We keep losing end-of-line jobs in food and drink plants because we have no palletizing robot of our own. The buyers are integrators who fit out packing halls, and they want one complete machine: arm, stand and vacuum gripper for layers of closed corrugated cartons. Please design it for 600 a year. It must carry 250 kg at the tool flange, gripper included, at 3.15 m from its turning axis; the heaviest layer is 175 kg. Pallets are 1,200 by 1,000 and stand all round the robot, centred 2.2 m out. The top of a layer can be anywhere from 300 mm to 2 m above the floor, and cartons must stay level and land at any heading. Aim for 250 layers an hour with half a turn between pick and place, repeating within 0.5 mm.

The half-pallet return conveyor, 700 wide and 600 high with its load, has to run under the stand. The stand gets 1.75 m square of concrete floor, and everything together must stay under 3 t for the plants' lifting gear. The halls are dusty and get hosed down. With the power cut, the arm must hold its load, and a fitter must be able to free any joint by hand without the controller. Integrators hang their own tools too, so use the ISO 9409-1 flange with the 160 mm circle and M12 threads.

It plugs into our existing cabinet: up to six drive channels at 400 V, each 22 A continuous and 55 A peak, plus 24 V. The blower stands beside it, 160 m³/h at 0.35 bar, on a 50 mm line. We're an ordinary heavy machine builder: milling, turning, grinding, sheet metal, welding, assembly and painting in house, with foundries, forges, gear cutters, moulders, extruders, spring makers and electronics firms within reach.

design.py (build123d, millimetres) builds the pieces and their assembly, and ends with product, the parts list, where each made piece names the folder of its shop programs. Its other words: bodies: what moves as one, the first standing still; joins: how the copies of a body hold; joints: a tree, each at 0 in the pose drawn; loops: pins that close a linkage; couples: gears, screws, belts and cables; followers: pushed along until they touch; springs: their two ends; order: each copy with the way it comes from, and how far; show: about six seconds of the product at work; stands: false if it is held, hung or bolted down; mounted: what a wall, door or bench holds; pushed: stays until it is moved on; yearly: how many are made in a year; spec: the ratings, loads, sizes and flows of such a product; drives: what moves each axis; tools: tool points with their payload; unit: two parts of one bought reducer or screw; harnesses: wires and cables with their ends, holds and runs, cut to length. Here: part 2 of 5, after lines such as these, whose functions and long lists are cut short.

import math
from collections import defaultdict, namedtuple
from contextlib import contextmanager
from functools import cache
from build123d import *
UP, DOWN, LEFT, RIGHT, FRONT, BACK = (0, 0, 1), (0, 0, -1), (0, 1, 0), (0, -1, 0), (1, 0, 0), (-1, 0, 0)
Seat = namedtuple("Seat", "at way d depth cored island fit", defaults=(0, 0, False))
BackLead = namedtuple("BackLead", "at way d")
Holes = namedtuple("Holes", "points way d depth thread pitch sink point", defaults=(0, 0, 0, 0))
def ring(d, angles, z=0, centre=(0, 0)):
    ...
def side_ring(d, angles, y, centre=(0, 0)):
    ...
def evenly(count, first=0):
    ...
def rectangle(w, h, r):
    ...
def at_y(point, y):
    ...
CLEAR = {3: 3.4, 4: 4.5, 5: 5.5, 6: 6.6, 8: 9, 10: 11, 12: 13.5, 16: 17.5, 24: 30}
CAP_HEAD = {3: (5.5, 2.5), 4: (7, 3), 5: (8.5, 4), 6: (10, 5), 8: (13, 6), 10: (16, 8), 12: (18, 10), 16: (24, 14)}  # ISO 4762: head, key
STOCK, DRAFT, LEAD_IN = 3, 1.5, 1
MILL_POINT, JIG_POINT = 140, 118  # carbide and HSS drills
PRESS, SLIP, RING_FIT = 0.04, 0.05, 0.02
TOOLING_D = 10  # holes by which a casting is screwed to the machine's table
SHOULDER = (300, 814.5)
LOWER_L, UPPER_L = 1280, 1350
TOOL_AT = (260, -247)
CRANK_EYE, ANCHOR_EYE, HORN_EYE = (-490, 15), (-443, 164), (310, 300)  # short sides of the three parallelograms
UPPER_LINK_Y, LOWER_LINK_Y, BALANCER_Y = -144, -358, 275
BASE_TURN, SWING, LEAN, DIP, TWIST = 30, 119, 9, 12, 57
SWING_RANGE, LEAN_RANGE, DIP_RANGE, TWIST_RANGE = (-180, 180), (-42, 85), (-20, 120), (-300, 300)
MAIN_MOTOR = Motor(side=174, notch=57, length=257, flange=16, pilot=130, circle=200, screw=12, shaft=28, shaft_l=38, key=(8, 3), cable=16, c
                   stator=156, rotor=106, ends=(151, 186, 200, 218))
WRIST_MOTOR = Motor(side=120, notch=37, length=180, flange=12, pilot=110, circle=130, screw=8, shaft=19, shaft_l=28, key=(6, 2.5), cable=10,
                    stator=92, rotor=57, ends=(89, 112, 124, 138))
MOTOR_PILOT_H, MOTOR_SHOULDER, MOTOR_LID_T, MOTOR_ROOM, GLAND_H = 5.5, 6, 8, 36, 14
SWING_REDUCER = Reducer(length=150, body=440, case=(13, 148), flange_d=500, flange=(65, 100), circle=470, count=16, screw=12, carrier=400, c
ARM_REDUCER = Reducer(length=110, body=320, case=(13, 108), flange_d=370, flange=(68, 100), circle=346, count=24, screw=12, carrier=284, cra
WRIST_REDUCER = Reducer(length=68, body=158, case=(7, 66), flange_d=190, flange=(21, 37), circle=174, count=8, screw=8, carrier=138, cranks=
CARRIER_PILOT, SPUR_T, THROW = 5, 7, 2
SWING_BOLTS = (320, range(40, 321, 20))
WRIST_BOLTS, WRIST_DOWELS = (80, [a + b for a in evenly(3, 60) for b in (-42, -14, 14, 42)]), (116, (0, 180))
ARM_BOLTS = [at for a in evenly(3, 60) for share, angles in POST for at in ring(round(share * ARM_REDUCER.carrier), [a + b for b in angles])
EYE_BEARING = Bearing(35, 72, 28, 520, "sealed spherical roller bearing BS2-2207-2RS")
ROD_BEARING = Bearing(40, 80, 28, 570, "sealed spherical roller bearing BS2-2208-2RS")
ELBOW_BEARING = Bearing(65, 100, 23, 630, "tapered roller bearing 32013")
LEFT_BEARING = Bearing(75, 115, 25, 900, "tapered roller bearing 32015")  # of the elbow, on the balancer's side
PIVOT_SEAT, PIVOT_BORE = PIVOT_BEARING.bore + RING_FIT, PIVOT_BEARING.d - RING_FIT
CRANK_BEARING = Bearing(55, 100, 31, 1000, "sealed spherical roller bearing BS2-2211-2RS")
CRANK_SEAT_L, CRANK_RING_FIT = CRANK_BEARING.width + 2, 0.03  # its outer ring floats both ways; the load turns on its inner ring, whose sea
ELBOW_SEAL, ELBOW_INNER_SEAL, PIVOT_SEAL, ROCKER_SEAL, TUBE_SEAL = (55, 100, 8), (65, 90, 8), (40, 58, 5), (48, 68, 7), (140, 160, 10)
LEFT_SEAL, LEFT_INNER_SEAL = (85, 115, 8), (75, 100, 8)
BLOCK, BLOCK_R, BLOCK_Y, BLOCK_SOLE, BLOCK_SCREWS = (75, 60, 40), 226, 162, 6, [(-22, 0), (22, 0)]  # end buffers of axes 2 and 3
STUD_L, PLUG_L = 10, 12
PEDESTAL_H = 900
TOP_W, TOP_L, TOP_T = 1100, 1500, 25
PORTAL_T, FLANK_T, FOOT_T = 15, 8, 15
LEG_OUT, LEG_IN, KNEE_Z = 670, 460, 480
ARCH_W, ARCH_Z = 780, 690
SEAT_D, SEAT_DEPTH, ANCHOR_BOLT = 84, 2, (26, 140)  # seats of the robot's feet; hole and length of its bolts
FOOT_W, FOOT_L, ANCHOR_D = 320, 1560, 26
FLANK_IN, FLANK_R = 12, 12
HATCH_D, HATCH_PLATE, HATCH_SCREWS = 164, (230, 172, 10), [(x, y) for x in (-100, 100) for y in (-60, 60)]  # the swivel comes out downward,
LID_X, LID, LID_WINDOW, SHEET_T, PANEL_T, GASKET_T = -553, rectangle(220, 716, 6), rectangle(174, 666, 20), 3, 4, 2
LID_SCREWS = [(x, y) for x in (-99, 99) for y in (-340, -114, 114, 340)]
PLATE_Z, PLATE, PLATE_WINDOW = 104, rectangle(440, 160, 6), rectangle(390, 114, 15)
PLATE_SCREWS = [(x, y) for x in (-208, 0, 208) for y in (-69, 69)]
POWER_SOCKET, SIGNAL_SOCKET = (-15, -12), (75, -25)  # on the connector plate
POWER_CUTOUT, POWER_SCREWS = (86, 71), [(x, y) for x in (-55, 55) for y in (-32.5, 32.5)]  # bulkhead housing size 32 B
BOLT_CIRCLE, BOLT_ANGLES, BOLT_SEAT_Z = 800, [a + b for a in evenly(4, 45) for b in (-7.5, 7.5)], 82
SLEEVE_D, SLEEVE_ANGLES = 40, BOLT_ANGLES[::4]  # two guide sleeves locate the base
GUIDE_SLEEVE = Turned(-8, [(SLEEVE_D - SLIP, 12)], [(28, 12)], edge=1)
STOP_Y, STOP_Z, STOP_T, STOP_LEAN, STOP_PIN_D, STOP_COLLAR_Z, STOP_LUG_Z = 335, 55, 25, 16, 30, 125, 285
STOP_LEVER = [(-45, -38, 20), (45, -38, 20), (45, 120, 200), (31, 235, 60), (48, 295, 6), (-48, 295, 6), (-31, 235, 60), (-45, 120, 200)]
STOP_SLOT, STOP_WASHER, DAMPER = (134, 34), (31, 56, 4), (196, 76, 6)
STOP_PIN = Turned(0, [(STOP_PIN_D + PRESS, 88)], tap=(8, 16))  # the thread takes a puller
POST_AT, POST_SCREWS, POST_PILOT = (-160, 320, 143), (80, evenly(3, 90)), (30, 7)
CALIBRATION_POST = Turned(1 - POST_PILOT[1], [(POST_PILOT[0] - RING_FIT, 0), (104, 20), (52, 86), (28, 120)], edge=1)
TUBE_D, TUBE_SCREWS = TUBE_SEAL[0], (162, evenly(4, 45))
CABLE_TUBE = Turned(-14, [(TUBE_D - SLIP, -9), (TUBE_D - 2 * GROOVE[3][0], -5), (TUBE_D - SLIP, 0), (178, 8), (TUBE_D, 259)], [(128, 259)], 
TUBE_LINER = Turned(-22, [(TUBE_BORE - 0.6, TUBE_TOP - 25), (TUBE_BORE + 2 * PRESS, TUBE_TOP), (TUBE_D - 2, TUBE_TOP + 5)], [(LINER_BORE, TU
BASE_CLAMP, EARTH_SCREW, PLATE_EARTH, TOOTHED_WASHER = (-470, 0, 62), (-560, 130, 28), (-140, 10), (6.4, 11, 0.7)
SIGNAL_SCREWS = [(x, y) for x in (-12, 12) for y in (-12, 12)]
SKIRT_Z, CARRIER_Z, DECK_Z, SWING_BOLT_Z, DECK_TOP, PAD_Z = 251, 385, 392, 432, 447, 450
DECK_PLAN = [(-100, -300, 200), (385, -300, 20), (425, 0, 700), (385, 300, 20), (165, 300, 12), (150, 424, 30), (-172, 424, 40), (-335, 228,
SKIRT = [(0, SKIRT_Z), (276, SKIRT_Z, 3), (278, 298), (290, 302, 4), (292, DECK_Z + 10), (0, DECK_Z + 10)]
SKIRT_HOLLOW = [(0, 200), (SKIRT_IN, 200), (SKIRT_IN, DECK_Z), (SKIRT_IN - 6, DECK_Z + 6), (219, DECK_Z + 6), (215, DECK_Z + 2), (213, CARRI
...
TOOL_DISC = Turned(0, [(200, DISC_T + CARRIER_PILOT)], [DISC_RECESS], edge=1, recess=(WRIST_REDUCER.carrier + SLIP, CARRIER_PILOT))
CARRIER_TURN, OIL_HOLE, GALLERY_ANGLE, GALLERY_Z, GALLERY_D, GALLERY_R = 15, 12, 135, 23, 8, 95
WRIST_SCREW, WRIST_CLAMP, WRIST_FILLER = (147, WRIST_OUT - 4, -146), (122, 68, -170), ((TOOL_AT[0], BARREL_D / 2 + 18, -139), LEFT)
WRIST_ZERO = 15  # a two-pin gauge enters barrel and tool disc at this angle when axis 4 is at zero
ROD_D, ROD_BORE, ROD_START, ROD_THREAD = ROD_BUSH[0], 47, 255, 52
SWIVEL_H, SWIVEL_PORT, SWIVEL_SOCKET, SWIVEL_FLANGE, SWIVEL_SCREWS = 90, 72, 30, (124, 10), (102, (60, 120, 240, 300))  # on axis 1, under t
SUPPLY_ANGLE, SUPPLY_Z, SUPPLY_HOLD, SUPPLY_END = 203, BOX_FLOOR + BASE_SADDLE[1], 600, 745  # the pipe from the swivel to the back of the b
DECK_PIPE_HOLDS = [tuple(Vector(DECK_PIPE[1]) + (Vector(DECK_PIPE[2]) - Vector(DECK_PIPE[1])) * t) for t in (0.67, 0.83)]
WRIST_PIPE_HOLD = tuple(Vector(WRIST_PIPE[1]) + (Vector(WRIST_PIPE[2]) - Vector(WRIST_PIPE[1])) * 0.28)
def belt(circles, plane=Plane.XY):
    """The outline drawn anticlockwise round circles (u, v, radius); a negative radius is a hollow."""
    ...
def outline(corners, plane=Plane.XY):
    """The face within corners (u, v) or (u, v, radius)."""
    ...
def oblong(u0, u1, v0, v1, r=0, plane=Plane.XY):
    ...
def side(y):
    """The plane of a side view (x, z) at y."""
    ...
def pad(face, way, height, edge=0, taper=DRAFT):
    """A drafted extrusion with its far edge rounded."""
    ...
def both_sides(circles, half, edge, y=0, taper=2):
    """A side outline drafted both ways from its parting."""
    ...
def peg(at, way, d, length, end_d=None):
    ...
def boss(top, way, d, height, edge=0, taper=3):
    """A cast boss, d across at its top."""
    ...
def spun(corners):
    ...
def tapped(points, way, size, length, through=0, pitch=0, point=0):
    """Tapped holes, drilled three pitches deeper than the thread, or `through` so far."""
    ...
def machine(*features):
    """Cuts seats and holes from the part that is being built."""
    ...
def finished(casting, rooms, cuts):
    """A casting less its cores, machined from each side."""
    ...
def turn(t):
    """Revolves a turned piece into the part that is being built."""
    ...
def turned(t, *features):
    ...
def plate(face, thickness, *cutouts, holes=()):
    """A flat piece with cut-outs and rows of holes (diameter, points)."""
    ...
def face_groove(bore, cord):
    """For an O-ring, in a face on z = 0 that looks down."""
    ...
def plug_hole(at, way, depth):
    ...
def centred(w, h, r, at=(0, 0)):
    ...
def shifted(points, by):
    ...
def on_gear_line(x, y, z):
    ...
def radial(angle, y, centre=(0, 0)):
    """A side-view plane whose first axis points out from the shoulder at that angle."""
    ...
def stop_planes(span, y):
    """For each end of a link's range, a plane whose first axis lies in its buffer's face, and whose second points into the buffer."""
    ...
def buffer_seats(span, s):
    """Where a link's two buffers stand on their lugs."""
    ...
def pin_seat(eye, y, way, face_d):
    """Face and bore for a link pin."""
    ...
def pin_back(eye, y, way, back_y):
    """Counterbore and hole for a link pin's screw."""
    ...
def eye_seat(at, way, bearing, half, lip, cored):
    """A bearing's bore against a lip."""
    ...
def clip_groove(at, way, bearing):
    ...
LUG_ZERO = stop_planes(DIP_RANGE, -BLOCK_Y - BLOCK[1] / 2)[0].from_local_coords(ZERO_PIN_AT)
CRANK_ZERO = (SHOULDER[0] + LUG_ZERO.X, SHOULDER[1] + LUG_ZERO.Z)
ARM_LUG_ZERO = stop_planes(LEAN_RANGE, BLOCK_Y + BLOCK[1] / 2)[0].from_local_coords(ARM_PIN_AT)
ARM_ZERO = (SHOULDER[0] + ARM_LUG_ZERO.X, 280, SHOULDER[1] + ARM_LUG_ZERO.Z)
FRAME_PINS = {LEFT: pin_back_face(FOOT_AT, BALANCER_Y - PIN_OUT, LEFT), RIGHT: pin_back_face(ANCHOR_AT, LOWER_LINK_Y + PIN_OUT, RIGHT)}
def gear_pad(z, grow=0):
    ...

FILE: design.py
@cache
def frame_casting():
    with BuildPart() as p:
        add(pad(outline(DECK_PLAN, Plane.XY.offset(DECK_Z)), UP, DECK_TOP - DECK_Z, 8))
        revolve(outline(SKIRT, Plane.XZ), Axis.Z)
        with BuildSketch(Plane.XY.offset(306)):  # a rib for each hole of the stop ring
            with PolarLocations(STOP_RING_D / 2 - 10, 24):
                RectangleRounded(20, 36, 6)
        extrude(amount=DECK_Z - 300)
        add(pad(oblong(-23, 23, -STOP_Y - 20, -270, 6, Plane.XY.offset(DECK_Z + 20)), DOWN, DECK_Z + 20 - STOP_LUG_Z, 2))  # lug that meets the stop lever
        add(pad(gear_pad(DECK_Z + 2), UP, PAD_Z + STOCK - DECK_Z - 2, 0, 0))
        for s, cheek in ((1, LEFT_CHEEK), (-1, RIGHT_CHEEK)):
            way = (0, s, 0)
            add(pad(belt(cheek, side(s * CHEEK_IN)), way, CHEEK_OUT - CHEEK_IN, 12 if s > 0 else 22, CHEEK_DRAFT))
            add(boss(at_y(SHOULDER, s * (COVER_Y + STOCK)), way, COVER_D + 2, 10))
            stop = [(*ring(2 * BLOCK_R + end * BLOCK[0], [a], 0, SHOULDER)[0][:2], 4) for end, a in zip((-1, -1, 1, 1), (*STOP_FACES, *STOP_FACES[::-1]))]
            add(pad(outline(stop, side(s * (CHEEK_IN + 5))), (0, -s, 0), 75, 3, 0))  # the buffers' stop
        add(pad(belt(BALANCER_LUG, side(CHEEK_IN)), LEFT, BALANCER_Y - ROD_D / 2 - 3 - CHEEK_IN, 3, 3))
        add(boss(at_y(FOOT_AT, BALANCER_Y - PIN_OUT + STOCK), LEFT, 86, 25, 2, 2))
        split(bisect_by=Plane.XY.offset(LUG_FLAT_Z), keep=Keep.BOTTOM)
        extrude(outline([(50, -CHEEK_OUT - 1), (-230, -250), (-230, -CHEEK_OUT - 1)], Plane.XY.offset(760)), 340, dir=UP, mode=Mode.SUBTRACT)  # the horn thins toward its tip
        add(boss(at_y(ANCHOR_AT, LOWER_LINK_Y + PIN_OUT - STOCK), RIGHT, 66, 85, 2))
        add(pad(outline(BAY_COVER, side(CHEEK_OUT)), RIGHT, 26, 0, 0))  # land for the board cover
        add(pad(oblong(2, 90, 600, 705, 12, side(CHEEK_IN + 30)), LEFT, 66, 6))  # pad for the calibration tool
        add(boss(at_y(CRANK_ZERO, 7 - CHEEK_OUT), RIGHT, 24, 80, 2))
        add([pad(oblong(x - 21, x + 21, z - 21, z + 21, 5, side(y - 30)), LEFT, 30, 2, 0) for x, y, z in DECK_EYES])
    return p.part


@cache
def frame_cores():
    y0, y1, r0, r1 = CHEEK_ROOM
    rooms = [spun(SKIRT_HOLLOW), peg((0, 0, 300), UP, SWING_REDUCER.pinion + 8, 200)]
    rooms += [peg(on_gear_line(x, 0, POCKET_Z + STOCK), UP, MODULE * teeth + 16, 60) for x, teeth in ((0, CENTRE_TEETH), (IDLER_X, IDLER_TEETH), (PINION_X, PINION_TEETH))]
    rooms.append(pad(belt([(*OIL_WELL, OIL_WELL_D / 2), (OIL_WELL[0], 0, OIL_WELL_D / 2)], Plane.XY.offset(POCKET_Z + STOCK).rotated((0, 0, GEAR_LINE))), UP, 60, 0, 0))
    for s in (1, -1):
        with BuildPart() as room:
            with BuildSketch(side(s * y0)):
                with Locations(SHOULDER):
                    Circle(r1)
                add(outline([(115, 470, 20), (380, 470, 20), (450, 660), (68, 715, 10), (66, 615, 20), (115, 590, 20)]))
                with Locations(SHOULDER):
                    Circle(r0, mode=Mode.SUBTRACT)
                add(oblong(215, 600, 960, 1100), mode=Mode.SUBTRACT)
                if s > 0:
                    add(oblong(BAY_WALL[0], 600, DECK_Z, BAY_WALL[1], 20), mode=Mode.SUBTRACT)
            extrude(amount=-s * (y1 - y0))
            angle, high, wide = CHEEK_WINDOW
            out = radial(angle, s * (y0 + y1) / 2, SHOULDER)
            extrude(Plane(origin=out.from_local_coords((r0 + 10, 0)), x_dir=LEFT, z_dir=out.x_dir) * centred(wide, high, 14), 70)
            prints = [radial(a, s * (y0 + 5), SHOULDER) * centred(*CHEEK_PRINT, 8, ((r0 + r1) / 2, 0)) for a in CHEEK_PRINTS[s]]
            extrude(prints + [oblong(*LEG_PRINT, 8, side(y0 + 5))] * (s > 0), y0 - CHEEK_IN + 10, dir=(0, -s, 0))  # the lowest one drains the left cheek
            # the board bay opens outward on the left, the lightening pocket inward on the right
            extrude(outline(BOARD_BAY, side(y0)) if s > 0 else outline([(180, 462, 25), (410, 462, 25), (452, 578, 25), (180, 578, 25)], side(-y1 + 10)), 100, dir=LEFT)
        rooms += [room.part, Plane(origin=at_y(SHOULDER, 0), z_dir=(0, s, 0)) * spun([(0, CHEEK_IN - 10), (156, CHEEK_IN - 10), (156, CASE_SEAT_Y + STOCK), (184, CASE_SEAT_Y + STOCK), (184, COVER_Y + 10), (0, COVER_Y + 10)])]
    rooms.append(pad(belt([(-75, 965, 22), (25, 840, 12), (95, 995, 22)], side(-CHEEK_IN + 10)), RIGHT, 80, 6, 3))  # pocket behind the horn
    rooms.append(pad(oblong(236, 395, -185, 185, 35, Plane.XY.offset(DECK_TOP + 10)), DOWN, 45, 12, 10))  # basin under the cable loop
    rooms += [peg(Vector(seat.at) + Vector(seat.way) * STOCK, seat.way, seat.d + 4, abs(seat.at[1]) - CHEEK_IN) for _, seat in FRAME_PINS.values()]  # pockets over the pins' washers
    # the deck is relieved from below
    rooms += [pad(oblong(*box, 20, Plane.XY.offset(DECK_Z - 10)), UP, 42, 8, 3) for box in ((-40, 125, 312, 398), (255, 368, -284, -208))]
    rooms += [Rot(0, 0, start) * Solid.revolve(outline(DECK_RELIEF, Plane.XZ), arc, Axis.Z) for start, arc in ((48, 46), (155, 157))]
    return rooms


def shoulder_cuts(s):
    way = (0, s, 0)
    return [Seat(at_y(SHOULDER, s * COVER_Y), way, COVER_D + 8, STOCK, 368), Seat(at_y(SHOULDER, s * CASE_SEAT_Y), way, 367, STOCK, 312),
            Seat(at_y(SHOULDER, s * CASE_SEAT_Y), way, OIL_BORE, COVER_Y - CASE_SEAT_Y, 367, fit=True),
            Seat(at_y(SHOULDER, s * (CHEEK_IN - 1)), way, ARM_REDUCER.body + SLIP, CASE_SEAT_Y - CHEEK_IN + 1, 312, fit=True),
            tapped(side_ring(ARM_REDUCER.circle, evenly(ARM_REDUCER.count), s * CASE_SEAT_Y, SHOULDER), way, 12, 22, point=MILL_POINT),
            tapped(side_ring(*COVER_SCREWS, s * COVER_Y, SHOULDER), way, 8, 17, point=MILL_POINT)]


FRAME_CUTS = {
    "tooling": [Holes([(*at, DECK_TOP) for at in ((20, 370), (-315, 41), (350, -110), (350, 110), (80, 370), (-235, -40), (350, -40), (350, 41))], UP, TOOLING_D, 58),
                Holes([(x, -CHEEK_IN - 70, z) for x, z in ((-35, 955), (5, 960), (0, 915), (20, 870), (45, 980), (40, 935))], LEFT, TOOLING_D, 34),
                *(Holes([(85, s * CHEEK_OUT, 485), (90, s * CHEEK_OUT, 530), (100, s * CHEEK_OUT, 575)], (0, s, 0), TOOLING_D, 107) for s in (1, -1))],
    "under": [Seat((0, 0, CARRIER_Z), DOWN, SWING_REDUCER.carrier + SLIP, CARRIER_PILOT, SWING_REDUCER.pinion + 8, fit=True)],
    "top": [Seat(on_gear_line(IDLER_X, 0, POCKET_Z), UP, 36, STOCK), Seat(on_gear_line(IDLER_X, 0, POCKET_Z - 19), UP, 20, 19, fit=True),
            *(Seat(on_gear_line(*at, PAD_Z - 12), UP, 10, 12, fit=True) for at in GEAR_COVER_DOWELS),
            *(Seat(on_gear_line(*at), UP, 28, PAD_Z - SWING_BOLT_Z) for at in ring(*SWING_BOLTS, SWING_BOLT_Z)),
            Holes([on_gear_line(*at) for at in ring(*SWING_BOLTS, SWING_BOLT_Z)], UP, CLEAR[16], SWING_BOLT_Z - CARRIER_Z + 1),
            tapped([on_gear_line(x, y, PAD_Z) for x, y in GEAR_COVER_SCREWS], UP, 6, 13)],
    "left": [*shoulder_cuts(1), Seat(at_y(FOOT_AT, BALANCER_Y - PIN_OUT), LEFT, 112, CHEEK_OUT - BALANCER_Y + PIN_OUT), pin_seat(FOOT_AT, BALANCER_Y - PIN_OUT, LEFT, 0)[1],
             Seat(ARM_ZERO, LEFT, 2 * ZERO_PIN, COVER_Y - ARM_ZERO[1]), Seat(GAUGE_SEAT, LEFT, 36, 2)],
    "right": [*shoulder_cuts(-1), *pin_seat(ANCHOR_AT, LOWER_LINK_Y + PIN_OUT, RIGHT, 72)],
    "pins": [cut for cuts in FRAME_PINS.values() for cut in cuts],
    "jig": [*(tapped([at], (at[0], at[1], 0), 12, 18, point=JIG_POINT) for at in ring(STOP_RING_D, STOP_RING, STOP_RING_Z)),
            tapped(DECK_EYES, LEFT, 20, 16, point=JIG_POINT), tapped([GAUGE_SEAT], LEFT, 16, 18, point=JIG_POINT),
            tapped([at_y(at, CHEEK_OUT) for at in BAY_SCREWS], LEFT, 6, 12, point=JIG_POINT),
            tapped([(*at, DECK_TOP) for at in DECK_CLAMPS.values()], UP, 8, STUD_L + 2, point=JIG_POINT),
            tapped([(x, y, DECK_TOP) for x, y, _ in DECK_PIPE_HOLDS], UP, 10, STUD_L + 3, point=JIG_POINT),
            tapped([at_y(SMB_GLAND, CHEEK_ROOM[0])], LEFT, 32, 16, 16, 1.5), tapped([at_y(BRAKE_GLAND, CHEEK_ROOM[0])], LEFT, 16, 16, 16, 1.5),
            tapped([(412, BALANCER_Y - ROD_D / 2 - 3, 1062)], LEFT, 12, 18, point=JIG_POINT)],  # for a lifting eye
    "reamed": [Holes([at_y(CRANK_ZERO, 7 - CHEEK_OUT)], RIGHT, ZERO_PIN, CHEEK_OUT - CHEEK_IN - 6), Holes([ARM_ZERO], LEFT, ZERO_PIN, ARM_ZERO[1] - CHEEK_IN + 4),
               Holes(ring(554, SWING_ZERO[:1], SWING_ZERO[1]), ring(2, SWING_ZERO[:1])[0], ZERO_PIN, 17)]}


def make_frame():
    return finished(frame_casting(), [*frame_cores(), pad(gear_pad(PAD_Z, 0.5), UP, STOCK + 1, 0, 0)], FRAME_CUTS)


PLUGS = ring(PLUG_CIRCLE, (*PLUG_ANGLES, DRAIN_ANGLE), COVER_T + PLUG_BOSS[1])


@cache
def gearbox_cover_casting():
    with BuildPart() as p:
        revolve(outline([(60, 9), (82, 9, 3), (84, -5, 3), (116, -5, 3), (118, 5, 3), (176, 5, 4), (178, -5), (OIL_BORE / 2 + STOCK, -5), (OIL_BORE / 2 + STOCK + 1, -STOCK),
                         (COVER_D / 2, -STOCK), (COVER_D / 2 - 1, COVER_T, 5), (148, COVER_T, 30), (126, 25, 4), (124, COVER_H + STOCK), (61, COVER_H + STOCK)], Plane.XZ), Axis.Z)
        add([boss((x, y, z + 2), UP, PLUG_BOSS[0], 8, 1, 10) for x, y, z in PLUGS])
        start, wide, deep = COVER_NOTCH
        notch = pad(oblong(start, COVER_D / 2 + 20, -wide / 2, wide / 2, 8, Plane.XY.offset(COVER_T + 1)), DOWN, deep + 1, 3, 15)
        add([Rot(0, 0, a) * notch for a in evenly(len(COVER_SCREWS[1]), COVER_JACK[1][0])[1:]], mode=Mode.SUBTRACT)
    return p.part


GEARBOX_COVER_CUTS = {
    "tooling": [Holes(ring(*COVER_SCREWS, COVER_T), UP, CLEAR[8], COVER_T + STOCK + 1), Holes([(x, y, z + 2) for x, y, z in PLUGS], UP, CLEAR[8], 21),
                tapped(ring(*COVER_JACK, COVER_T), UP, 8, COVER_T + STOCK + 1, COVER_T + STOCK + 1)],
    "under": [Seat((0, 0, 0), DOWN, COVER_D + 4, 5, island=OIL_BORE - 0.15, fit=True), face_groove(*COVER_RING)],
    "top": [Seat((0, 0, COVER_H), UP, 254, STOCK, 120), Seat((0, 0, 8), UP, MAIN_MOTOR.pilot + SLIP, COVER_H - 8, 120, fit=True), *(Seat(at, UP, PLUG_BOSS[0] + 2, 2) for at in PLUGS),
            tapped(PLUGS, UP, 12, 19, 19, 1.5), tapped(ring(MAIN_MOTOR.circle, evenly(4, 45), COVER_H), UP, 12, 22)],
    "rim": [Seat(at, UP, 28, COVER_T - COVER_SEAT) for at in ring(*COVER_SCREWS, COVER_SEAT)]}


def make_gearbox_cover():
    return finished(gearbox_cover_casting(), [], GEARBOX_COVER_CUTS)


# ---- Lower arm
def lower_section(z, back, shoulder, front, left, right, nose, wall=0):
    """Flat back and sides and a blunt nose, crowned at the parting for draft."""
    back, front, left, right, shoulder, nose = back + wall, front - wall, left - wall, right - wall, shoulder - 0.4 * wall, nose - 0.4 * wall
    front_r, back_r = (r - min(wall, *LOWER_WALLS) for r in (40, 24))
    return outline([(front + 2, 0, 150), (front, nose, front_r), (shoulder, left, front_r), (back, left, back_r), (back - 3, 0, 150),
                    (back, -right, back_r), (shoulder, -right, front_r), (front, -nose, front_r)], Plane.XY.offset(z))


def buffer_lugs(span, s):
    """They stand over the drive flange, clear of the reducer's case."""
    corners = [(140, BLOCK[2]), (BLOCK_R + BLOCK[0] / 2, BLOCK[2], 3), (246, 92, 20), (90, 122)]
    case = peg((0, s * (OUTPUT_Y + CARRIER_PILOT - 1), 0), (0, s, 0), ARM_REDUCER.body + 14, 40)
    return [pad(outline(corners, plane), (0, s, 0), BLOCK[1], 2, 0) - case for plane in stop_planes(span, s * (BLOCK_Y - BLOCK[1] / 2))]


def buffer_threads(span, s):
    return [tapped([tuple(seat.from_local_coords(at)) for at in BLOCK_SCREWS], tuple(seat.z_dir), 8, 17) for seat in buffer_seats(span, s)]


@cache
def lower_arm_casting():
    with BuildPart() as p:
        loft([lower_section(*row) for row in LOWER_ROWS])
        with BuildSketch(side(0)):  # the ears end round
            add(oblong(-150, 150, LOWER_L, LOWER_L + 150))
            with Locations((0, LOWER_L)):
                Circle(EAR_R, mode=Mode.SUBTRACT)
        extrude(amount=200, both=True, mode=Mode.SUBTRACT)
        for s, d in ((1, 142), (-1, 130)):
            add(boss((0, s * (FORK_OUT + STOCK), LOWER_L), (0, s, 0), d, 50, 2))
        add(boss((0, OUTPUT_Y + CARRIER_PILOT, 0), LEFT, 330, 50, 6))  # drive flange
        add(pad(belt([(0, 0, 160), (62, 255, 62)], side(132)), RIGHT, 28, 6, 3))
        add(pad(belt(FOOT_PLATE, side(FOOT_PLATE_Y[1])), RIGHT, FOOT_PLATE_Y[1] - FOOT_PLATE_Y[0], 8))
        add(buffer_lugs(LEAN_RANGE, 1))
        add(boss((-12, 140, 340), LEFT, 38, 40, 3))  # calibration pin's boss
        add(boss(BACK_BUFFER, BACK, 46, 44, 3, 10))
        add(boss((LOWER_RIM[0], 0, LOWER_HOLE_Z), BACK, LOWER_RIM[1], 12, 3, 25))  # rim of the hand hole
        add([boss((LOWER_SCREW_X, y, z), BACK, 20, 12, 1, 15) for _, y, z in LOWER_CLAMPS])
    return p.part

@cache
def lower_arm_cores():
    with BuildPart() as room:
        loft([lower_section(row[0] - 20 * (k == 0), *row[1:], wall) for k, (row, wall) in enumerate(zip(LOWER_ROWS, LOWER_WALLS))])
        for s in (1, -1):  # solid metal under the ears
            extrude(outline([(s * 80, 1140), (s * 80, 1040), (s * 135, 960), (s * 170, 960), (s * 170, 1140)], Plane.YZ), 250, both=True, mode=Mode.SUBTRACT)
        extrude(belt([(u, v, r - 3) for u, v, r in FOOT_PLATE], side(FOOT_PLATE_Y[1] - 2)), 80, dir=RIGHT, mode=Mode.SUBTRACT)
        add([boss((LOWER_BOSS_X, y, z), FRONT, 30, 40) for _, y, z in LOWER_CLAMPS], mode=Mode.SUBTRACT)
    return [room.part,
            pad(oblong(-FORK_IN, FORK_IN, FORK_Z, LOWER_L + 150, 55, Plane.YZ.offset(-110)), FRONT, 270, 0, 0),
            pad(oblong(-56, 96, -20, 280, 36, Plane.YZ.offset(-70)), FRONT, 70, 0, 0),  # cable opening at the back of the foot
            pad(outline(FOOT_ARCH, Plane.YZ.offset(110)), FRONT, 110, 0, 0),
            peg((-70, 0, LOWER_HOLE_Z), FRONT, LOWER_HOLE_D, 70)]


def elbow_cuts(s, b, seal):
    way = (0, s, 0)
    return [Seat((0, s * FORK_OUT, LOWER_L), way, b.d + 36, STOCK), Seat((0, s * ELBOW_LIP, LOWER_L), way, b.d - RING_FIT, FORK_OUT - ELBOW_LIP, fit=True),
            Seat((0, s * (FORK_IN - 1), LOWER_L), way, seal[1], ELBOW_LIP - FORK_IN + 1, fit=True)]


def output_cuts(s):
    """Pilot recess and threads for an arm reducer's carrier."""
    return [Seat((0, s * OUTPUT_Y, 0), (0, s, 0), ARM_REDUCER.carrier + SLIP, CARRIER_PILOT, fit=True), tapped([at_y(at, s * OUTPUT_Y) for at in ARM_BOLTS], (0, s, 0), 16, 34)]


LOWER_ARM_CUTS = {
    "tooling": [Holes([(60, s * 124, 450), (50, s * 123, 690), (40, s * 129, 930)], (0, s, 0), TOOLING_D, 20) for s in (1, -1)],
    "left": [*output_cuts(1), *elbow_cuts(1, LEFT_BEARING, LEFT_INNER_SEAL), Holes([(-12, 140, 340)], LEFT, 8, 16),
             Seat(tuple(ARM_LUG_ZERO - Vector(LEFT) * 14), LEFT, ZERO_PIN, 14, fit=True)],
    "right": [*elbow_cuts(-1, ELBOW_BEARING, ELBOW_INNER_SEAL), Seat((0, FOOT_PLATE_Y[0] + CRANK_SEAT_L, 0), RIGHT, CRANK_BEARING.d + RING_FIT, CRANK_SEAT_L, fit=True),
              Seat((0, FOOT_PLATE_Y[0] + CRANK_SEAT_L + 2, 0), RIGHT, 90, 2)],
    "jig": [*buffer_threads(LEAN_RANGE, 1), tapped([BACK_BUFFER], BACK, 8, STUD_L + 3),
            Holes([(LOWER_SCREW_X, y, z) for _, y, z in LOWER_CLAMPS], BACK, CLEAR[8], LOWER_BOSS_X - LOWER_SCREW_X + 1)]}


def make_lower_arm():
    return finished(lower_arm_casting(), lower_arm_cores(), LOWER_ARM_CUTS)


# ---- Crank and drive rod
@cache
def crank_casting():
    with BuildPart() as p:
        loft([oblong(right, left, bottom, top, 16, Plane.YZ.offset(x)) for x, right, left, bottom, top in CRANK_ROWS])
        add(peg((0, CRANK_IN - 4, 0), LEFT, 280, 250), mode=Mode.SUBTRACT)  # clears the lower arm's foot
        add(boss((0, CRANK_IN, 0), LEFT, 2 * CRANK_R - 6, OUTPUT_Y + CARRIER_PILOT + CRANK_IN, 10))
        add(buffer_lugs(DIP_RANGE, -1))
        for s in (1, -1):
            add(boss(at_y(CRANK_EYE, s * CLEVIS_OUT), (0, s, 0), 2 * CLEVIS_R - 4, CLEVIS_OUT, 8, DRAFT))
    return p.part


def clevis_gap(corners):
    return pad(outline([(CRANK_EYE[0] + u, CRANK_EYE[1] + v, r) for u, v, r in corners], side(-CLEVIS_IN)), LEFT, 2 * CLEVIS_IN, 0, 0)


def crank_cores():
    return [Solid.make_loft([oblong(*box, 12, Plane.YZ.offset(x)).outer_wire() for x, *box in CRANK_ROOM]),
            clevis_gap([(-100, -110, 0), (60, -110, 0), (85, -42, 20), (290, 38, 0), (290, 110, 0), (-100, 110, 0)]),
            Plane(origin=(0, CRANK_IN, 0), z_dir=LEFT) * spun([(50, 10), (54, -CRANK_RECESS, 6), (156, -CRANK_RECESS, 6), (160, 10)])]


def clevis_cuts(s):
    """The pin's head is sunk in the left ear; its sleeve slides in the right one."""
    head = [Seat(at_y(CRANK_EYE, CLEVIS_OUT - PIN_HEAD[1]), LEFT, PIN_HEAD[0], PIN_HEAD[1])] * (s > 0)
    return [*head, Seat(at_y(CRANK_EYE, s * (CLEVIS_IN - 1)), (0, s, 0), PIN_D, CLEVIS_OUT - CLEVIS_IN + 1 - PIN_HEAD[1] * (s > 0), fit=True)]


CRANK_CUTS = {
    "tooling": [Holes(side_ring(328, (0, 60, 150, 300), CRANK_IN), LEFT, TOOLING_D, 67)],
    "right": [*output_cuts(-1), *clevis_cuts(-1)],
    "left": [Seat((0, CRANK_IN - 2, 0), LEFT, 80, 2), Seat((0, CRANK_IN - 2 - JOURNAL_BORE[1], 0), LEFT, *JOURNAL_BORE, fit=True), *clevis_cuts(1)],
    "jig": buffer_threads(DIP_RANGE, -1),
    "reamed": [Holes([tuple(LUG_ZERO)], RIGHT, ZERO_PIN, 16)]}


def make_crank():
    return finished(crank_casting(), crank_cores(), CRANK_CUTS)


@cache
def drive_rod_casting():
    with BuildPart() as p:
        add(both_sides(ROD_SIDE, ROD_HALF, 9))
        for s in (1, -1):  # a groove in each side makes an I section
            add(pad(belt([(0, 170, 24), (0, LOWER_L - 170, 24)], side(s * (ROD_HALF + 1))), (0, -s, 0), 24, 10, 12), mode=Mode.SUBTRACT)
        add([boss((ROD_BOSS_X, 0, z), BACK, 36, 14, 2) for z in ROD_CLAMP_Z])
    return p.part


DRIVE_ROD_CUTS = {
    "tooling": [Holes([(0, ROD_HALF, z) for z in (105, LOWER_L - 105)], LEFT, TOOLING_D, 2 * ROD_HALF + 1)],
    "left": [cut for z in (0, LOWER_L) for cut in (Seat((0, -ROD_HALF - 0.5, z), LEFT, ROD_SEAT, 2 * ROD_HALF + 0.5, fit=True), BackLead((0, -ROD_HALF, z), LEFT, ROD_SEAT))],
    "jig": [tapped([(ROD_BOSS_X, 0, z) for z in ROD_CLAMP_Z], BACK, 10, STUD_L + 4)]}


def make_drive_rod():
    return finished(drive_rod_casting(), [clip_groove((0, 0, z), way, ROD_BEARING) for z in (0, LOWER_L) for way in (LEFT, RIGHT)], DRIVE_ROD_CUTS)


# ---- Upper arm
TRAY_PLANE = radial(-TRAY_SLOPE, 0, TRAY_AT)
TRAY_TAPS = [(p.X, p.Z) for p in (TRAY_PLANE.from_local_coords((u, 0)) for u in TRAY_POSTS)]


@cache
def upper_arm_casting():
    with BuildPart() as p:
        add(pad(belt(BEAM_SIDE, side(0)), LEFT, BEAM_HALF, 20, 2))
        add(pad(belt(PANEL_SIDE, side(0)), LEFT, CLEVIS_OUT, 9, 2))
        add(boss((0, HUB_Y + STOCK, 0), LEFT, 104, 16))
        add([boss(at_y(at, BOSS_Y), LEFT, 26, 12, 1, 15) for at in SIDE_TAPS + TRAY_TAPS])
        add(pad(oblong(-94, -41, 282, 298, 4, side(BEAM_HALF - 5)), LEFT, 7, 1, 10))  # pad of the foundry's mark
        mirror(about=Plane.XZ)
    return p.part


@cache
def upper_arm_cores():
    with BuildPart() as room:
        add(both_sides(BEAM_ROOM, BEAM_HALF - BEAM_WALL, 12) + both_sides([(-352, 98, 26), (-250, 125, 36)], 52, 10))
        add([boss((x, UPPER_BOSS_Y, z), LEFT, 30, 12) for x, _, z in UPPER_CLAMPS], mode=Mode.SUBTRACT)
    long, wide = WINDOW
    slot = [(-(long - wide) / 2, 0, wide / 2), ((long - wide) / 2, 0, wide / 2)]
    at, angle, size = BACK_WINDOW
    back = Plane(origin=at, x_dir=LEFT, z_dir=side_ring(2, [angle], 0)[0])
    gap = pad(outline([(-130, -100), (250, -100), (225, 120, 20), (-110, 130, 20)], side(-EAR_IN)), LEFT, 2 * EAR_IN, 0, 0)  # the harness passes between the ears
    tip = Plane(origin=(UPPER_L, 0, 0), z_dir=LEFT) * spun([(0, -90), (18, -90), (18, -EAR_IN - 4), (25, -EAR_IN), (25, EAR_IN), (18, EAR_IN + 4), (18, 90), (0, 90)])  # relieved between the shaft's seats
    return [room.part, gap, *(pad(belt(slot, radial(slope, s * 40, (x, z))), (0, s, 0), 70, 0, 2) for x, z, slope in WINDOWS for s in (1, -1)),
            *(pad(belt([(u, v, r + WINDOW_BEVEL + 1) for u, v, r in slot], radial(slope, s * (BEAM_HALF + 1), (x, z))), (0, -s, 0), 8, 0, 45) for x, z, slope in WINDOWS for s in (1, -1)),
            pad(back.offset(-30) * centred(size[1], size[0], 28), back.z_dir, 60, 0, 0), tip,
            clevis_gap([(-100, -110, 0), (290, -110, 0), (290, -25, 0), (90, 45, 30), (60, 110, 0), (-100, 110, 0)]),
            pad(oblong(1130, 1285, -42, 42, 25, Plane.XY.offset(-90)), UP, 100, 0, 0), pad(oblong(1215, 1285, -36, 36, 25, Plane.XY.offset(12)), UP, 90, 0, 0)]


# The wrist shaft's seats are bored from the left in one set-up; those of the elbow shaft and the rod's pin are ground in line
UPPER_ARM_CUTS = {
    "tooling": [tapped([at_y(at, s * BOSS_Y) for at in SIDE_TAPS + TRAY_TAPS], (0, s, 0), 10, 24, 24) for s in (1, -1)],
    "right": [Seat((0, -HUB_Y, 0), RIGHT, 110, STOCK), Seat((0, 1 - EAR_IN, 0), RIGHT, HUB_BORES[0], HUB_Y - EAR_IN + 1, fit=True), BackLead((0, -EAR_IN, 0), RIGHT, HUB_BORES[0]), *clevis_cuts(-1)],
    "left": [Seat((0, HUB_Y, 0), LEFT, 110, STOCK), Seat((0, EAR_IN - 1, 0), LEFT, HUB_BORES[1], HUB_Y - EAR_IN + 1, fit=True), *clevis_cuts(1),
             Seat((UPPER_L, TIP_Y, 0), LEFT, 60, BEAM_HALF - TIP_Y), Seat((UPPER_L, -BEAM_HALF - 1, 0), LEFT, TIP_BORES[0], BEAM_HALF + TIP_Y, 36, fit=True), Seat((UPPER_L, EAR_IN, 0), LEFT, TIP_BORES[1], TIP_Y - EAR_IN, 36, fit=True)],
    "jig": [Holes([(x, -BEAM_HALF, z) for x, _, z in UPPER_CLAMPS], RIGHT, CLEAR[8], 18), *(tapped([at_y(at, s * CLEVIS_OUT) for at in PANEL_TAPS], (0, s, 0), 8, 12) for s in (1, -1))]}


def make_upper_arm():
    return finished(upper_arm_casting(), upper_arm_cores(), UPPER_ARM_CUTS)


# ---- Rocker and wrist
@cache
def rocker_casting():
    with BuildPart() as p:
        add(both_sides(ROCKER_SIDE, ROCKER_HALF, 10, ROCKER_Y))
        for s in (1, -1):
            add(pad(belt([(u, v, r + 4) for u, v, r in ROCKER_WINDOW], side(ROCKER_Y + s * (ROCKER_HALF + 1))), (0, -s, 0), ROCKER_HALF + 1, 0, 10), mode=Mode.SUBTRACT)
        for eye, d, left, right in (((0, 0), 126, ROCKER_HUB[0] + STOCK, ROCKER_HUB[1] - STOCK), (HORN_EYE, 92, UPPER_LINK_Y - PIN_OUT + STOCK, ROCKER_Y - 30),
                                    (ANCHOR_EYE, 92, ROCKER_Y + 30, LOWER_LINK_Y + PIN_OUT - STOCK)):
            add(Plane(origin=at_y(eye, 0), z_dir=LEFT) * spun([(0, right), (d / 2 - 4, right, 5), (d / 2 + 2, ROCKER_Y), (d / 2 - 4, left, 5), (0, left)]))
    return p.part


def rocker_cores():
    return [peg((0, ROCKER_HUB[1] - 15, 0), LEFT, 52, 130), peg(at_y(HORN_EYE, ROCKER_Y + 56), LEFT, 32, 40), peg(at_y(ANCHOR_EYE, ROCKER_Y - 58), RIGHT, 32, 40),
            peg(at_y(HORN_EYE, ROCKER_Y + 38), RIGHT, 22, 80), peg(at_y(ANCHOR_EYE, ROCKER_Y - 40), LEFT, 22, 80)]


ROCKER_CUTS = {
    "tooling": [Holes([(x, ROCKER_Y + ROCKER_HALF, z) for x, z in ((-365, 163), (245, 283), (-70, 268))], LEFT, TOOLING_D, 2 * ROCKER_HALF + 4)],
    "left": [Seat((0, ROCKER_HUB[0], 0), LEFT, 126, STOCK), Seat((0, ROCKER_LIP[0], 0), LEFT, PIVOT_BORE, ROCKER_HUB[0] - ROCKER_LIP[0], 52, fit=True),
             Seat((0, ROCKER_LIP[1] - 1, 0), LEFT, 60, ROCKER_LIP[0] - ROCKER_LIP[1] + 1, 52), *pin_seat(HORN_EYE, UPPER_LINK_Y - PIN_OUT, LEFT, 92), *pin_back(ANCHOR_EYE, LOWER_LINK_Y + PIN_OUT, RIGHT, ROCKER_Y + 30)],
    "right": [Seat((0, ROCKER_HUB[1], 0), RIGHT, 126, STOCK), Seat((0, ROCKER_LIP[1], 0), RIGHT, PIVOT_BORE, ROCKER_LIP[1] - ROCKER_HUB[1], 52, fit=True),
              *pin_seat(ANCHOR_EYE, LOWER_LINK_Y + PIN_OUT, RIGHT, 92), *pin_back(HORN_EYE, UPPER_LINK_Y - PIN_OUT, LEFT, ROCKER_Y - 30)]}


def make_rocker():
    return finished(rocker_casting(), rocker_cores(), ROCKER_CUTS)


@cache
def wrist_housing_casting():
    with BuildPart() as p:
        for s, cheek in ((1, WRIST_LEFT), (-1, WRIST_RIGHT)):
            add(pad(belt(cheek, side(s * WRIST_IN)), (0, s, 0), WRIST_OUT - WRIST_IN - 4, 12, 3))
            add(boss((0, s * (WRIST_OUT + STOCK), 0), (0, s, 0), 90, 30, 2))
        add(boss(at_y(HORN_EYE, -WRIST_OUT - STOCK), RIGHT, 86, 30, 2))
        add(pad(belt([(165, -60, 25), (268, -70, 20), (304, 208, 18), (274, 205, 18)], side(-WRIST_OUT)), LEFT, 10, 4, 25), mode=Mode.SUBTRACT)  # sunk panel of the horn
        add(Pos(TOOL_AT[0], 0) * spun([(0, BARREL_Z - STOCK), (BARREL_D / 2, BARREL_Z - STOCK), (BARREL_D / 2, WRIST_MOTOR_Z - 4, 12), (76, WRIST_MOTOR_Z - 3), (75, WRIST_MOTOR_Z + STOCK), (0, WRIST_MOTOR_Z + STOCK)]))
        extrude(outline([(102, -170, 6), (230, -170), (230, -118), (125, -118, 20)], side(0)), WRIST_IN + 10, both=True)  # bridge between the cheeks
        add(boss(*WRIST_FILLER, 24, 12, 1, 10))
        split(bisect_by=Plane.XY.offset(HORN_FLAT_Z), keep=Keep.BOTTOM)
    return p.part


def wrist_housing_cores():
    return [Pos(TOOL_AT[0], 0) * spun([(0, -200), (75, -200), (75, WRIST_BORE_Z - STOCK), (51, WRIST_BORE_Z - STOCK), (51, -80), (0, -80)])]


def wrist_ear_cuts(s):
    way = (0, s, 0)
    return [Seat((0, s * WRIST_OUT, 0), way, 96, STOCK), Seat((0, s * WRIST_LIP, 0), way, PIVOT_BORE, WRIST_OUT - WRIST_LIP, fit=True), Seat((0, s * (WRIST_IN - 1), 0), way, PIVOT_SEAL[1], WRIST_LIP - WRIST_IN + 1, fit=True)]


WRIST_HOUSING_CUTS = {
    "tooling": [Holes([(105, -WRIST_IN, 20), (260, -WRIST_IN, -45), (275, -WRIST_IN, 130)], LEFT, TOOLING_D, 43), Holes([(x, s * y, -118) for x, y in ((142, 20), (155, 64)) for s in (1, -1)], UP, TOOLING_D, 54)],
    "left": wrist_ear_cuts(1),
    "right": [*wrist_ear_cuts(-1), *pin_seat(HORN_EYE, -WRIST_OUT, RIGHT, 92)],
    "under": [Seat((TOOL_AT[0], 0, BARREL_Z), DOWN, BARREL_D + 4, STOCK, 150), Seat((TOOL_AT[0], 0, WRIST_BORE_Z), DOWN, WRIST_REDUCER.body + SLIP, WRIST_BORE_Z - BARREL_Z, 102, fit=True),
              Seat((TOOL_AT[0], 0, WRIST_MOTOR_Z + STOCK + 1), DOWN, WRIST_MOTOR.pilot + SLIP, WRIST_MOTOR_Z + STOCK + 1 - WRIST_BORE_Z, 102, fit=True),
              BackLead((TOOL_AT[0], 0, WRIST_MOTOR_Z), DOWN, WRIST_MOTOR.pilot + SLIP),
              tapped(ring(WRIST_REDUCER.circle, evenly(WRIST_REDUCER.count), BARREL_Z, (TOOL_AT[0], 0)), DOWN, 8, 18)],
    "back face": [Seat((TOOL_AT[0], 0, WRIST_MOTOR_Z), UP, 154, STOCK)],
    "jig": [tapped(ring(WRIST_MOTOR.circle, evenly(4, 45), WRIST_MOTOR_Z, (TOOL_AT[0], 0)), UP, 8, 15, 17), plug_hole(*WRIST_FILLER, 46), tapped([WRIST_CLAMP], DOWN, 8, STUD_L + 3),
            tapped([(WRIST_PIPE_HOLD[0], 4 - WRIST_OUT, WRIST_PIPE_HOLD[2])], RIGHT, 10, STUD_L + 3), tapped([WRIST_SCREW], LEFT, 10, STUD_L + 3),
            Holes([at_y(HORN_EYE, -WRIST_IN)], LEFT, CLEAR[16], WRIST_OUT - WRIST_IN + LINK_PIN.start, sink=FLUSH_SCREW[2])],
    "reamed": [Holes(ring(BARREL_D, [WRIST_ZERO], BARREL_Z + 30, (TOOL_AT[0], 0)), ring(2, [WRIST_ZERO])[0], ZERO_PIN, 9)]}


def make_wrist_housing():
    return finished(wrist_housing_casting(), wrist_housing_cores(), WRIST_HOUSING_CUTS)


# ---- Pedestal: a welded portal that stands over the pallet conveyor
PORTAL_TOP = PEDESTAL_H + SEAT_DEPTH - TOP_T
SEAT_Z = TOP_T - SEAT_DEPTH
FEET = ring(BOLT_CIRCLE, [a + BASE_TURN for a in BOLT_ANGLES], SEAT_Z)
TOP_CUTS = {
    "tooling": [Holes(ring(560, evenly(6), TOP_T), UP, TOOLING_D, TOP_T + 1)],
    "seats": [*(Seat(at, UP, SEAT_D, SEAT_DEPTH) for at in FEET),
              *(Seat(at, UP, SLEEVE_D, -GUIDE_SLEEVE.start, fit=True) for at in ring(BOLT_CIRCLE, [a + BASE_TURN for a in SLEEVE_ANGLES], SEAT_Z + GUIDE_SLEEVE.start))],
    "jig": [Holes(FEET, UP, ANCHOR_BOLT[0], TOP_T), tapped([(*at, TOP_T) for at in HATCH_SCREWS], UP, 8, TOP_T + 1, TOP_T + 1)]}
SWIVEL_THREADS = tapped(ring(SWIVEL_SCREWS[0], [a + BASE_TURN + SUPPLY_ANGLE for a in SWIVEL_SCREWS[1]], HATCH_PLATE[2]), UP, 8, HATCH_PLATE[2] + 1, HATCH_PLATE[2] + 1)
HATCH_HOLES = Holes([(*at, HATCH_PLATE[2]) for at in HATCH_SCREWS], UP, CLEAR[8], HATCH_PLATE[2] + 1)
FLANK_LINE = [(LEG_OUT - FLANK_IN - FLANK_T, FOOT_T), (LEG_OUT - FLANK_IN - FLANK_T, KNEE_Z), (TOP_W / 2 - FLANK_IN - FLANK_T, PORTAL_TOP - 2.4)]  # its inner face


def mirrored(corners):
    return [*corners, *((-c[0], *c[1:]) for c in reversed(corners))]


def pedestal_top_blank():
    return plate(centred(TOP_W, TOP_L, 8), TOP_T, holes=[(HATCH_D, [(0, 0)])])


def make_pedestal_top():
    return finished(pedestal_top_blank(), [], TOP_CUTS)


def swivel_plate_blank():
    return plate(centred(*HATCH_PLATE[:2], 12), HATCH_PLATE[2])


def make_swivel_plate():
    return with_cuts(swivel_plate_blank(), SWIVEL_THREADS, HATCH_HOLES)


def make_guide_sleeve():
    return turned(GUIDE_SLEEVE)


def make_portal_plate():
    return plate(outline(mirrored([(ARCH_W / 2, ARCH_Z, 20), (LEG_IN, KNEE_Z + 20, 20), (LEG_IN, FOOT_T), (LEG_OUT, FOOT_T), (LEG_OUT, KNEE_Z, 20), (TOP_W / 2, PORTAL_TOP)])), PORTAL_T)


def make_pedestal_rib():
    return plate(outline(mirrored([(ARCH_W / 2, ARCH_Z, 20), (TOP_W / 2 - 30, PORTAL_TOP - 60, 10), (TOP_W / 2 - 30, PORTAL_TOP)])), PORTAL_T)


def make_pedestal_foot():
    return plate(centred(FOOT_W, FOOT_L, 15), FOOT_T, holes=[(ANCHOR_D, [(FOOT_W / 2 - 45, y) for y in (-690, -230, 230, 690)])])


def make_pedestal_flank():
    foot, knee, top = (Vector(p) for p in FLANK_LINE)
    out = (top - knee).normalized().rotate(Axis.Z, -90)
    mitre = (Vector(1, 0) + out) / (1 + out.X)
    corners = [(foot, 0), (foot + Vector(FLANK_T, 0), 0), (knee + mitre * FLANK_T, FLANK_R + FLANK_T), (top + out * FLANK_T, 0), (top, 0), (knee, FLANK_R)]
    with BuildPart() as p:
        extrude(outline([(c.X, c.Y, r) for c, r in corners], Plane.XZ), TOP_L / 2 - PORTAL_T, both=True)
    return p.part


# ---- Covers and fittings of base and frame
CONNECTOR_THREADS = [tapped([(*at, PANEL_T) for at in shifted(points, by)], UP, size, PANEL_T + 1, PANEL_T + 1) for points, by, size in ((POWER_SCREWS, POWER_SOCKET, 5), (SIGNAL_SCREWS, SIGNAL_SOCKET, 3), ([(0, 0)], PLATE_EARTH, 6))]
STANDOFFS = shifted(SMB_HOLES, SMB_AT) + shifted(BRAKE_HOLES, BRAKE_AT)
BAY_COVER_HOLES = [tapped([(*at, PANEL_T) for at in shifted(BATTERY_COVER_SCREWS, BATTERY_AT) + shifted(GUARD_SCREWS, GUARD_AT)], UP, 4, PANEL_T + 1, PANEL_T + 1),
                   Holes([(*at, PANEL_T) for at in STANDOFFS], UP, 4.2, PANEL_T + 1)]
GUARD_RIM, GUARD_HOLES = rectangle(*GUARD[:2], GUARD[1] / 2 - 1), Holes([(*at, GUARD[2]) for at in GUARD_SCREWS], UP, CLEAR[4], GUARD[2] + 1)
BUTTON_TAB = [(BUTTON_TABS[0] / 2, -BUTTON_TABS[1] / 2, 3), (BUTTON_TABS[0] / 2, -GUARD[1] / 2, 1), (GUARD[0] / 2, -GUARD[1] / 2, 21)]
BUTTON_COVER = mirrored([*BUTTON_TAB, *((x, -y, r) for x, y, r in reversed(BUTTON_TAB))])
GEAR_COVER_CUTS = [Seat((0, 0, -0.5), UP, TUBE_SEAL[1], GEAR_COVER_T + 0.5, TUBE_SEAL[1] - 4, fit=True), Seat((PINION_X, 0, -0.5), UP, MAIN_MOTOR.pilot + SLIP, GEAR_COVER_T + 0.5, MAIN_MOTOR.pilot - 4, fit=True),
                   *(Seat((*at, -0.5), UP, 10 + SLIP, GEAR_COVER_T + 0.5, fit=True) for at in GEAR_COVER_DOWELS)]
IDLER_SEAT = Seat((IDLER_X, 0, 10), DOWN, 12, 10, fit=True)
GEAR_COVER_THREADS = [tapped(ring(MAIN_MOTOR.circle, evenly(4, 45 + SWING_MOTOR_TURN), GEAR_COVER_T, (PINION_X, 0)), UP, 12, 16, 16), tapped(ring(*ENTRY_SCREWS, GEAR_COVER_T), UP, 6, 16, 16),
                      tapped([SWING_FILLER, (*OIL_WELL, GEAR_COVER_T)], UP, 12, 16, 16, 1.5)]


def with_cuts(blank, *features):
    with BuildPart() as p:
        add(blank)
        machine(*features)
    return p.part


def make_box_lid():
    return plate(outline(LID), SHEET_T, holes=[(CLEAR[6], LID_SCREWS)])


def make_lid_gasket():
    return plate(outline(LID), GASKET_T, outline(LID_WINDOW), holes=[(CLEAR[6], LID_SCREWS)])


def connector_plate_blank():
    return plate(outline(PLATE), PANEL_T, centred(*POWER_CUTOUT, 3, POWER_SOCKET), holes=[(CLEAR[6], PLATE_SCREWS), (20.5, [SIGNAL_SOCKET])])


def make_connector_plate():
    return with_cuts(connector_plate_blank(), *CONNECTOR_THREADS)


def make_plate_gasket():
    return plate(outline(PLATE), GASKET_T, outline(PLATE_WINDOW), holes=[(CLEAR[6], PLATE_SCREWS)])


def make_stop_lever():
    return plate(outline(STOP_LEVER), STOP_T, holes=[(STOP_PIN_D + 0.5, [(0, 0)])])


def make_stop_pin():
    return turned(STOP_PIN)


DAMPER_RIM, DAMPER_SLOT = rectangle(*DAMPER[:2], 8), rectangle(STOP_SLOT[0] + 2, STOP_T + 4, 2)
POST_HOLES = Holes(ring(*POST_SCREWS), DOWN, CLEAR[10], CALIBRATION_POST.outside[1][1] + 1)
CABLE_TUBE_HOLES, CABLE_GUIDE_HOLES = Holes(ring(*TUBE_SCREWS, 8), UP, CLEAR[6], 9), Holes(ring(*ENTRY_SCREWS, ENTRY_H), UP, CLEAR[6], ENTRY_H + 1)


def make_stop_damper():
    return plate(outline(DAMPER_RIM), DAMPER[2], outline(DAMPER_SLOT))


def make_calibration_post():
    return turned(CALIBRATION_POST, POST_HOLES)


def make_cable_guide():
    return turned(CABLE_GUIDE, CABLE_GUIDE_HOLES)


def make_cable_tube():
    return turned(CABLE_TUBE, CABLE_TUBE_HOLES)


def make_tube_liner():
    return turned(TUBE_LINER)

def gear_cover_blank():
    return plate(belt(GEAR_COVER), GEAR_COVER_T, holes=[(seat.cored, [seat.at]) for seat in GEAR_COVER_CUTS if seat.cored])


GEAR_COVER_HOLES = Holes([(*at, GEAR_COVER_T) for at in GEAR_COVER_SCREWS], UP, CLEAR[6], 16)


def make_gear_cover():
    return with_cuts(gear_cover_blank(), GEAR_COVER_HOLES, *GEAR_COVER_CUTS, IDLER_SEAT, *GEAR_COVER_THREADS)


def board_cover_blank():
    return plate(outline(BAY_COVER), PANEL_T, Pos(BATTERY_AT) * outline(BATTERY_HOLE), holes=[(CLEAR[6], BAY_SCREWS), (15, [(GUARD_AT[0] + x, GUARD_AT[1]) for x in BUTTONS])])


def make_board_cover():
    return with_cuts(board_cover_blank(), *BAY_COVER_HOLES)


def make_board_cover_gasket():
    return plate(outline(BAY_COVER), GASKET_T, outline(BOARD_BAY), holes=[(CLEAR[6], BAY_SCREWS)])


def make_battery_cover():
    return plate(outline(BATTERY_COVER), SHEET_T, holes=[(CLEAR[4], BATTERY_COVER_SCREWS + BATTERY_SCREWS)])


def make_battery_gasket():
    return plate(outline(BATTERY_COVER), GASKET_T, outline(BATTERY_HOLE), holes=[(CLEAR[4], BATTERY_COVER_SCREWS)])


def button_guard_blank():
    return plate(outline(GUARD_RIM), GUARD[2], holes=[(17, [(x, 0) for x in BUTTONS])])


def make_button_guard():
    return with_cuts(button_guard_blank(), GUARD_HOLES)


def make_button_membrane():
    return plate(outline(GUARD_RIM), MEMBRANE_T, holes=[(CLEAR[4], GUARD_SCREWS)])


def make_button_cover():
    return plate(outline(BUTTON_COVER), BUTTON_COVER_T, holes=[(CAP_HEAD[4][0] - 0.6, GUARD_SCREWS)])


def make_measurement_board():
    return plate(centred(*SMB, 0), BOARD_T, holes=[(3.2, SMB_HOLES)])


def make_brake_release_board():
    return plate(centred(*BRAKE_BOARD, 0), BOARD_T, holes=[(3.2, BRAKE_HOLES)])


def motor_lid_screws(m):
    return [(x * (m.side / 2 - 10), y * (m.notch - 12)) for x in (-1, 1) for y in (-1, 1)] + [(x * (m.notch - 12), m.side / 2 - 10) for x in (-1, 1) if m is MAIN_MOTOR]


def motor_rim(m):
    half = m.side / 2
    return mirrored([(m.notch - 6, -half, 14), (half, 6 - m.notch, 14), (half, m.notch - 6, 14), (m.notch - 6, half, 14)])


def motor_room(m):
    return mirrored([(m.notch - 7, 7 - m.side / 2, 5), (m.notch - 7, m.side / 2 - 22, 5)])


def make_motor_gasket(m=MAIN_MOTOR):
    return plate(outline(motor_rim(m)), GASKET_T, outline(motor_room(m)), holes=[(CLEAR[6], motor_lid_screws(m))])


def make_wrist_motor_gasket():
    return make_motor_gasket(WRIST_MOTOR)


def make_motor_lid(m=MAIN_MOTOR):
    return plate(outline(motor_rim(m)), MOTOR_LID_T, holes=[(CLEAR[6], motor_lid_screws(m))])


def make_wrist_motor_lid():
    return make_motor_lid(WRIST_MOTOR)


# ---- Swing gears: involute, 20 degrees
def toothed(blank, teeth):
    pitch_r, pressure = MODULE * teeth / 2, math.radians(20)
    base_r, root_r, tip_r = pitch_r * math.cos(pressure), pitch_r - 1.25 * MODULE, pitch_r + MODULE + 0.1
    involute = lambda r: math.tan(a := math.acos(min(base_r / r, 1))) - a
    half = lambda r: (math.pi * MODULE / 2 - BACKLASH) / (2 * pitch_r) + involute(pitch_r) - involute(r)
    point = lambda r, k, s: Vector(r, 0).rotate(Axis.Z, 360 * k / teeth + s * math.degrees(half(r)))
    low, edges = max(base_r, root_r), []
    for k in range(teeth):
        for s in (-1, 1):
            edges.append(Edge.make_three_point_arc(*(point(r, k, s) for r in (low, pitch_r, tip_r))))
            edges += [Edge.make_line(point(root_r, k, s), point(low, k, s))] if low > root_r else []
        edges += [Edge.make_line(point(tip_r, k, -1), point(tip_r, k, 1)), Edge.make_line(point(root_r, k, 1), point(root_r, k + 1, -1))]
    with BuildPart() as p:
        turn(blank)
        extrude(Face(Wire(edges)), 50, both=True, mode=Mode.INTERSECT)
    return p.part


CENTRE_HOLES = Holes(ring(*CENTRE_SCREWS, GEAR_W), UP, CLEAR[6], GEAR_W - 2)
CENTRE_COUNTERBORES = [Seat(at, UP, 11, GEAR_W - at[2]) for at in ring(*CENTRE_SCREWS, 12)]


def make_centre_gear():
    return with_cuts(toothed(CENTRE_BLANK, CENTRE_TEETH), CENTRE_HOLES, *CENTRE_COUNTERBORES)


def make_idler_gear():
    return toothed(IDLER_BLANK, IDLER_TEETH)


def keyway(m, z0, z1):
    """DIN 6885 keyway in a hub on that motor's shaft."""
    return pad(oblong(0, m.shaft / 2 + m.key[1] + 0.3, -m.key[0] / 2, m.key[0] / 2, 0, Plane.XY.offset(z0)), UP, z1 - z0, 0, 0)


def make_swing_pinion():
    with BuildPart() as p:
        add(toothed(PINION_BLANK, PINION_TEETH))
        add(keyway(MAIN_MOTOR, -1, 34), mode=Mode.SUBTRACT)
    return p.part


def make_idler_pin():
    return turned(IDLER_PIN)


def make_idler_spacer():
    return turned(IDLER_SPACER)


# ---- Shafts, pins and caps
def make_elbow_shaft():
    return turned(ELBOW_SHAFT)


def make_wrist_shaft():
    return turned(WRIST_SHAFT)


def make_crank_journal():
    return turned(CRANK_JOURNAL)


def make_rod_pin():
    return turned(ROD_PIN)


def make_pin_sleeve():
    return turned(PIN_SLEEVE)


def make_guide_ring():
    return turned(GUIDE_RING)


def make_pin_washer():
    return turned(PIN_WASHER)


def make_link_pin():
    return turned(LINK_PIN)


def make_eye_cap():
    return turned(EYE_CAP)


def make_bearing_cap():
    return turned(BEARING_CAP)


DISC_BOLTS, DISC_PIN = ring(WRIST_BOLTS[0], [a + CARRIER_TURN for a in WRIST_BOLTS[1]], DISC_RECESS[1] + 10), (WRIST_DOWELS[0], CARRIER_TURN + WRIST_DOWELS[1][0])
DISC_PIN_HOLE, DISC_OIL_HOLE = Holes(ring(DISC_PIN[0], DISC_PIN[1:], DISC_T), UP, 10, 14), Seat((0, 0, DISC_T - 12), UP, OIL_HOLE, 12)
DISC_CUTS = [*(Seat(at, DOWN, 17.5, 10) for at in DISC_BOLTS), Holes(DISC_BOLTS, DOWN, CLEAR[10], 13),
             Seat(ring(DISC_CIRCLE, [DISC_DOWEL], 12)[0], DOWN, 10, 12, fit=True)]
DISC_THREADS = tapped(ring(DISC_CIRCLE, [a for a in evenly(12) if a != DISC_DOWEL]), DOWN, 12, 36, 36)
DISC_ZERO = Holes(ring(TOOL_DISC.outside[0][0], [WRIST_ZERO], DISC_T / 2), ring(2, [WRIST_ZERO])[0], ZERO_PIN, 9)


def oil_gallery(angle):
    """With the seat and thread of its plug."""
    seat, way = ring(2 * GALLERY_R, [angle], GALLERY_Z)[0], ring(2, [angle])[0]
    return [Seat(seat, way, 20, TOOL_DISC.outside[0][0] / 2 - GALLERY_R), plug_hole(seat, way, 20), Holes([seat], way, GALLERY_D, GALLERY_R - 3)]


def make_tool_disc():
    return turned(TOOL_DISC, DISC_THREADS, DISC_ZERO, DISC_PIN_HOLE, DISC_OIL_HOLE, *DISC_CUTS, *oil_gallery(GALLERY_ANGLE))


# ---- Levelling links: a tube with a forged eye welded to each end
EYE_CUTS = eye_seat((0, 0, 0), UP, EYE_BEARING, EYE_W / 2, EYE_LIP, 0)
EYE_SOCKET = Seat((NECK_L - SOCKET_L, 0, 0), FRONT, LINK_D + 0.2, SOCKET_L + STOCK)
EYE_END = Seat((NECK_L, 0, 0), FRONT, NECK_D + 4, STOCK + 1)
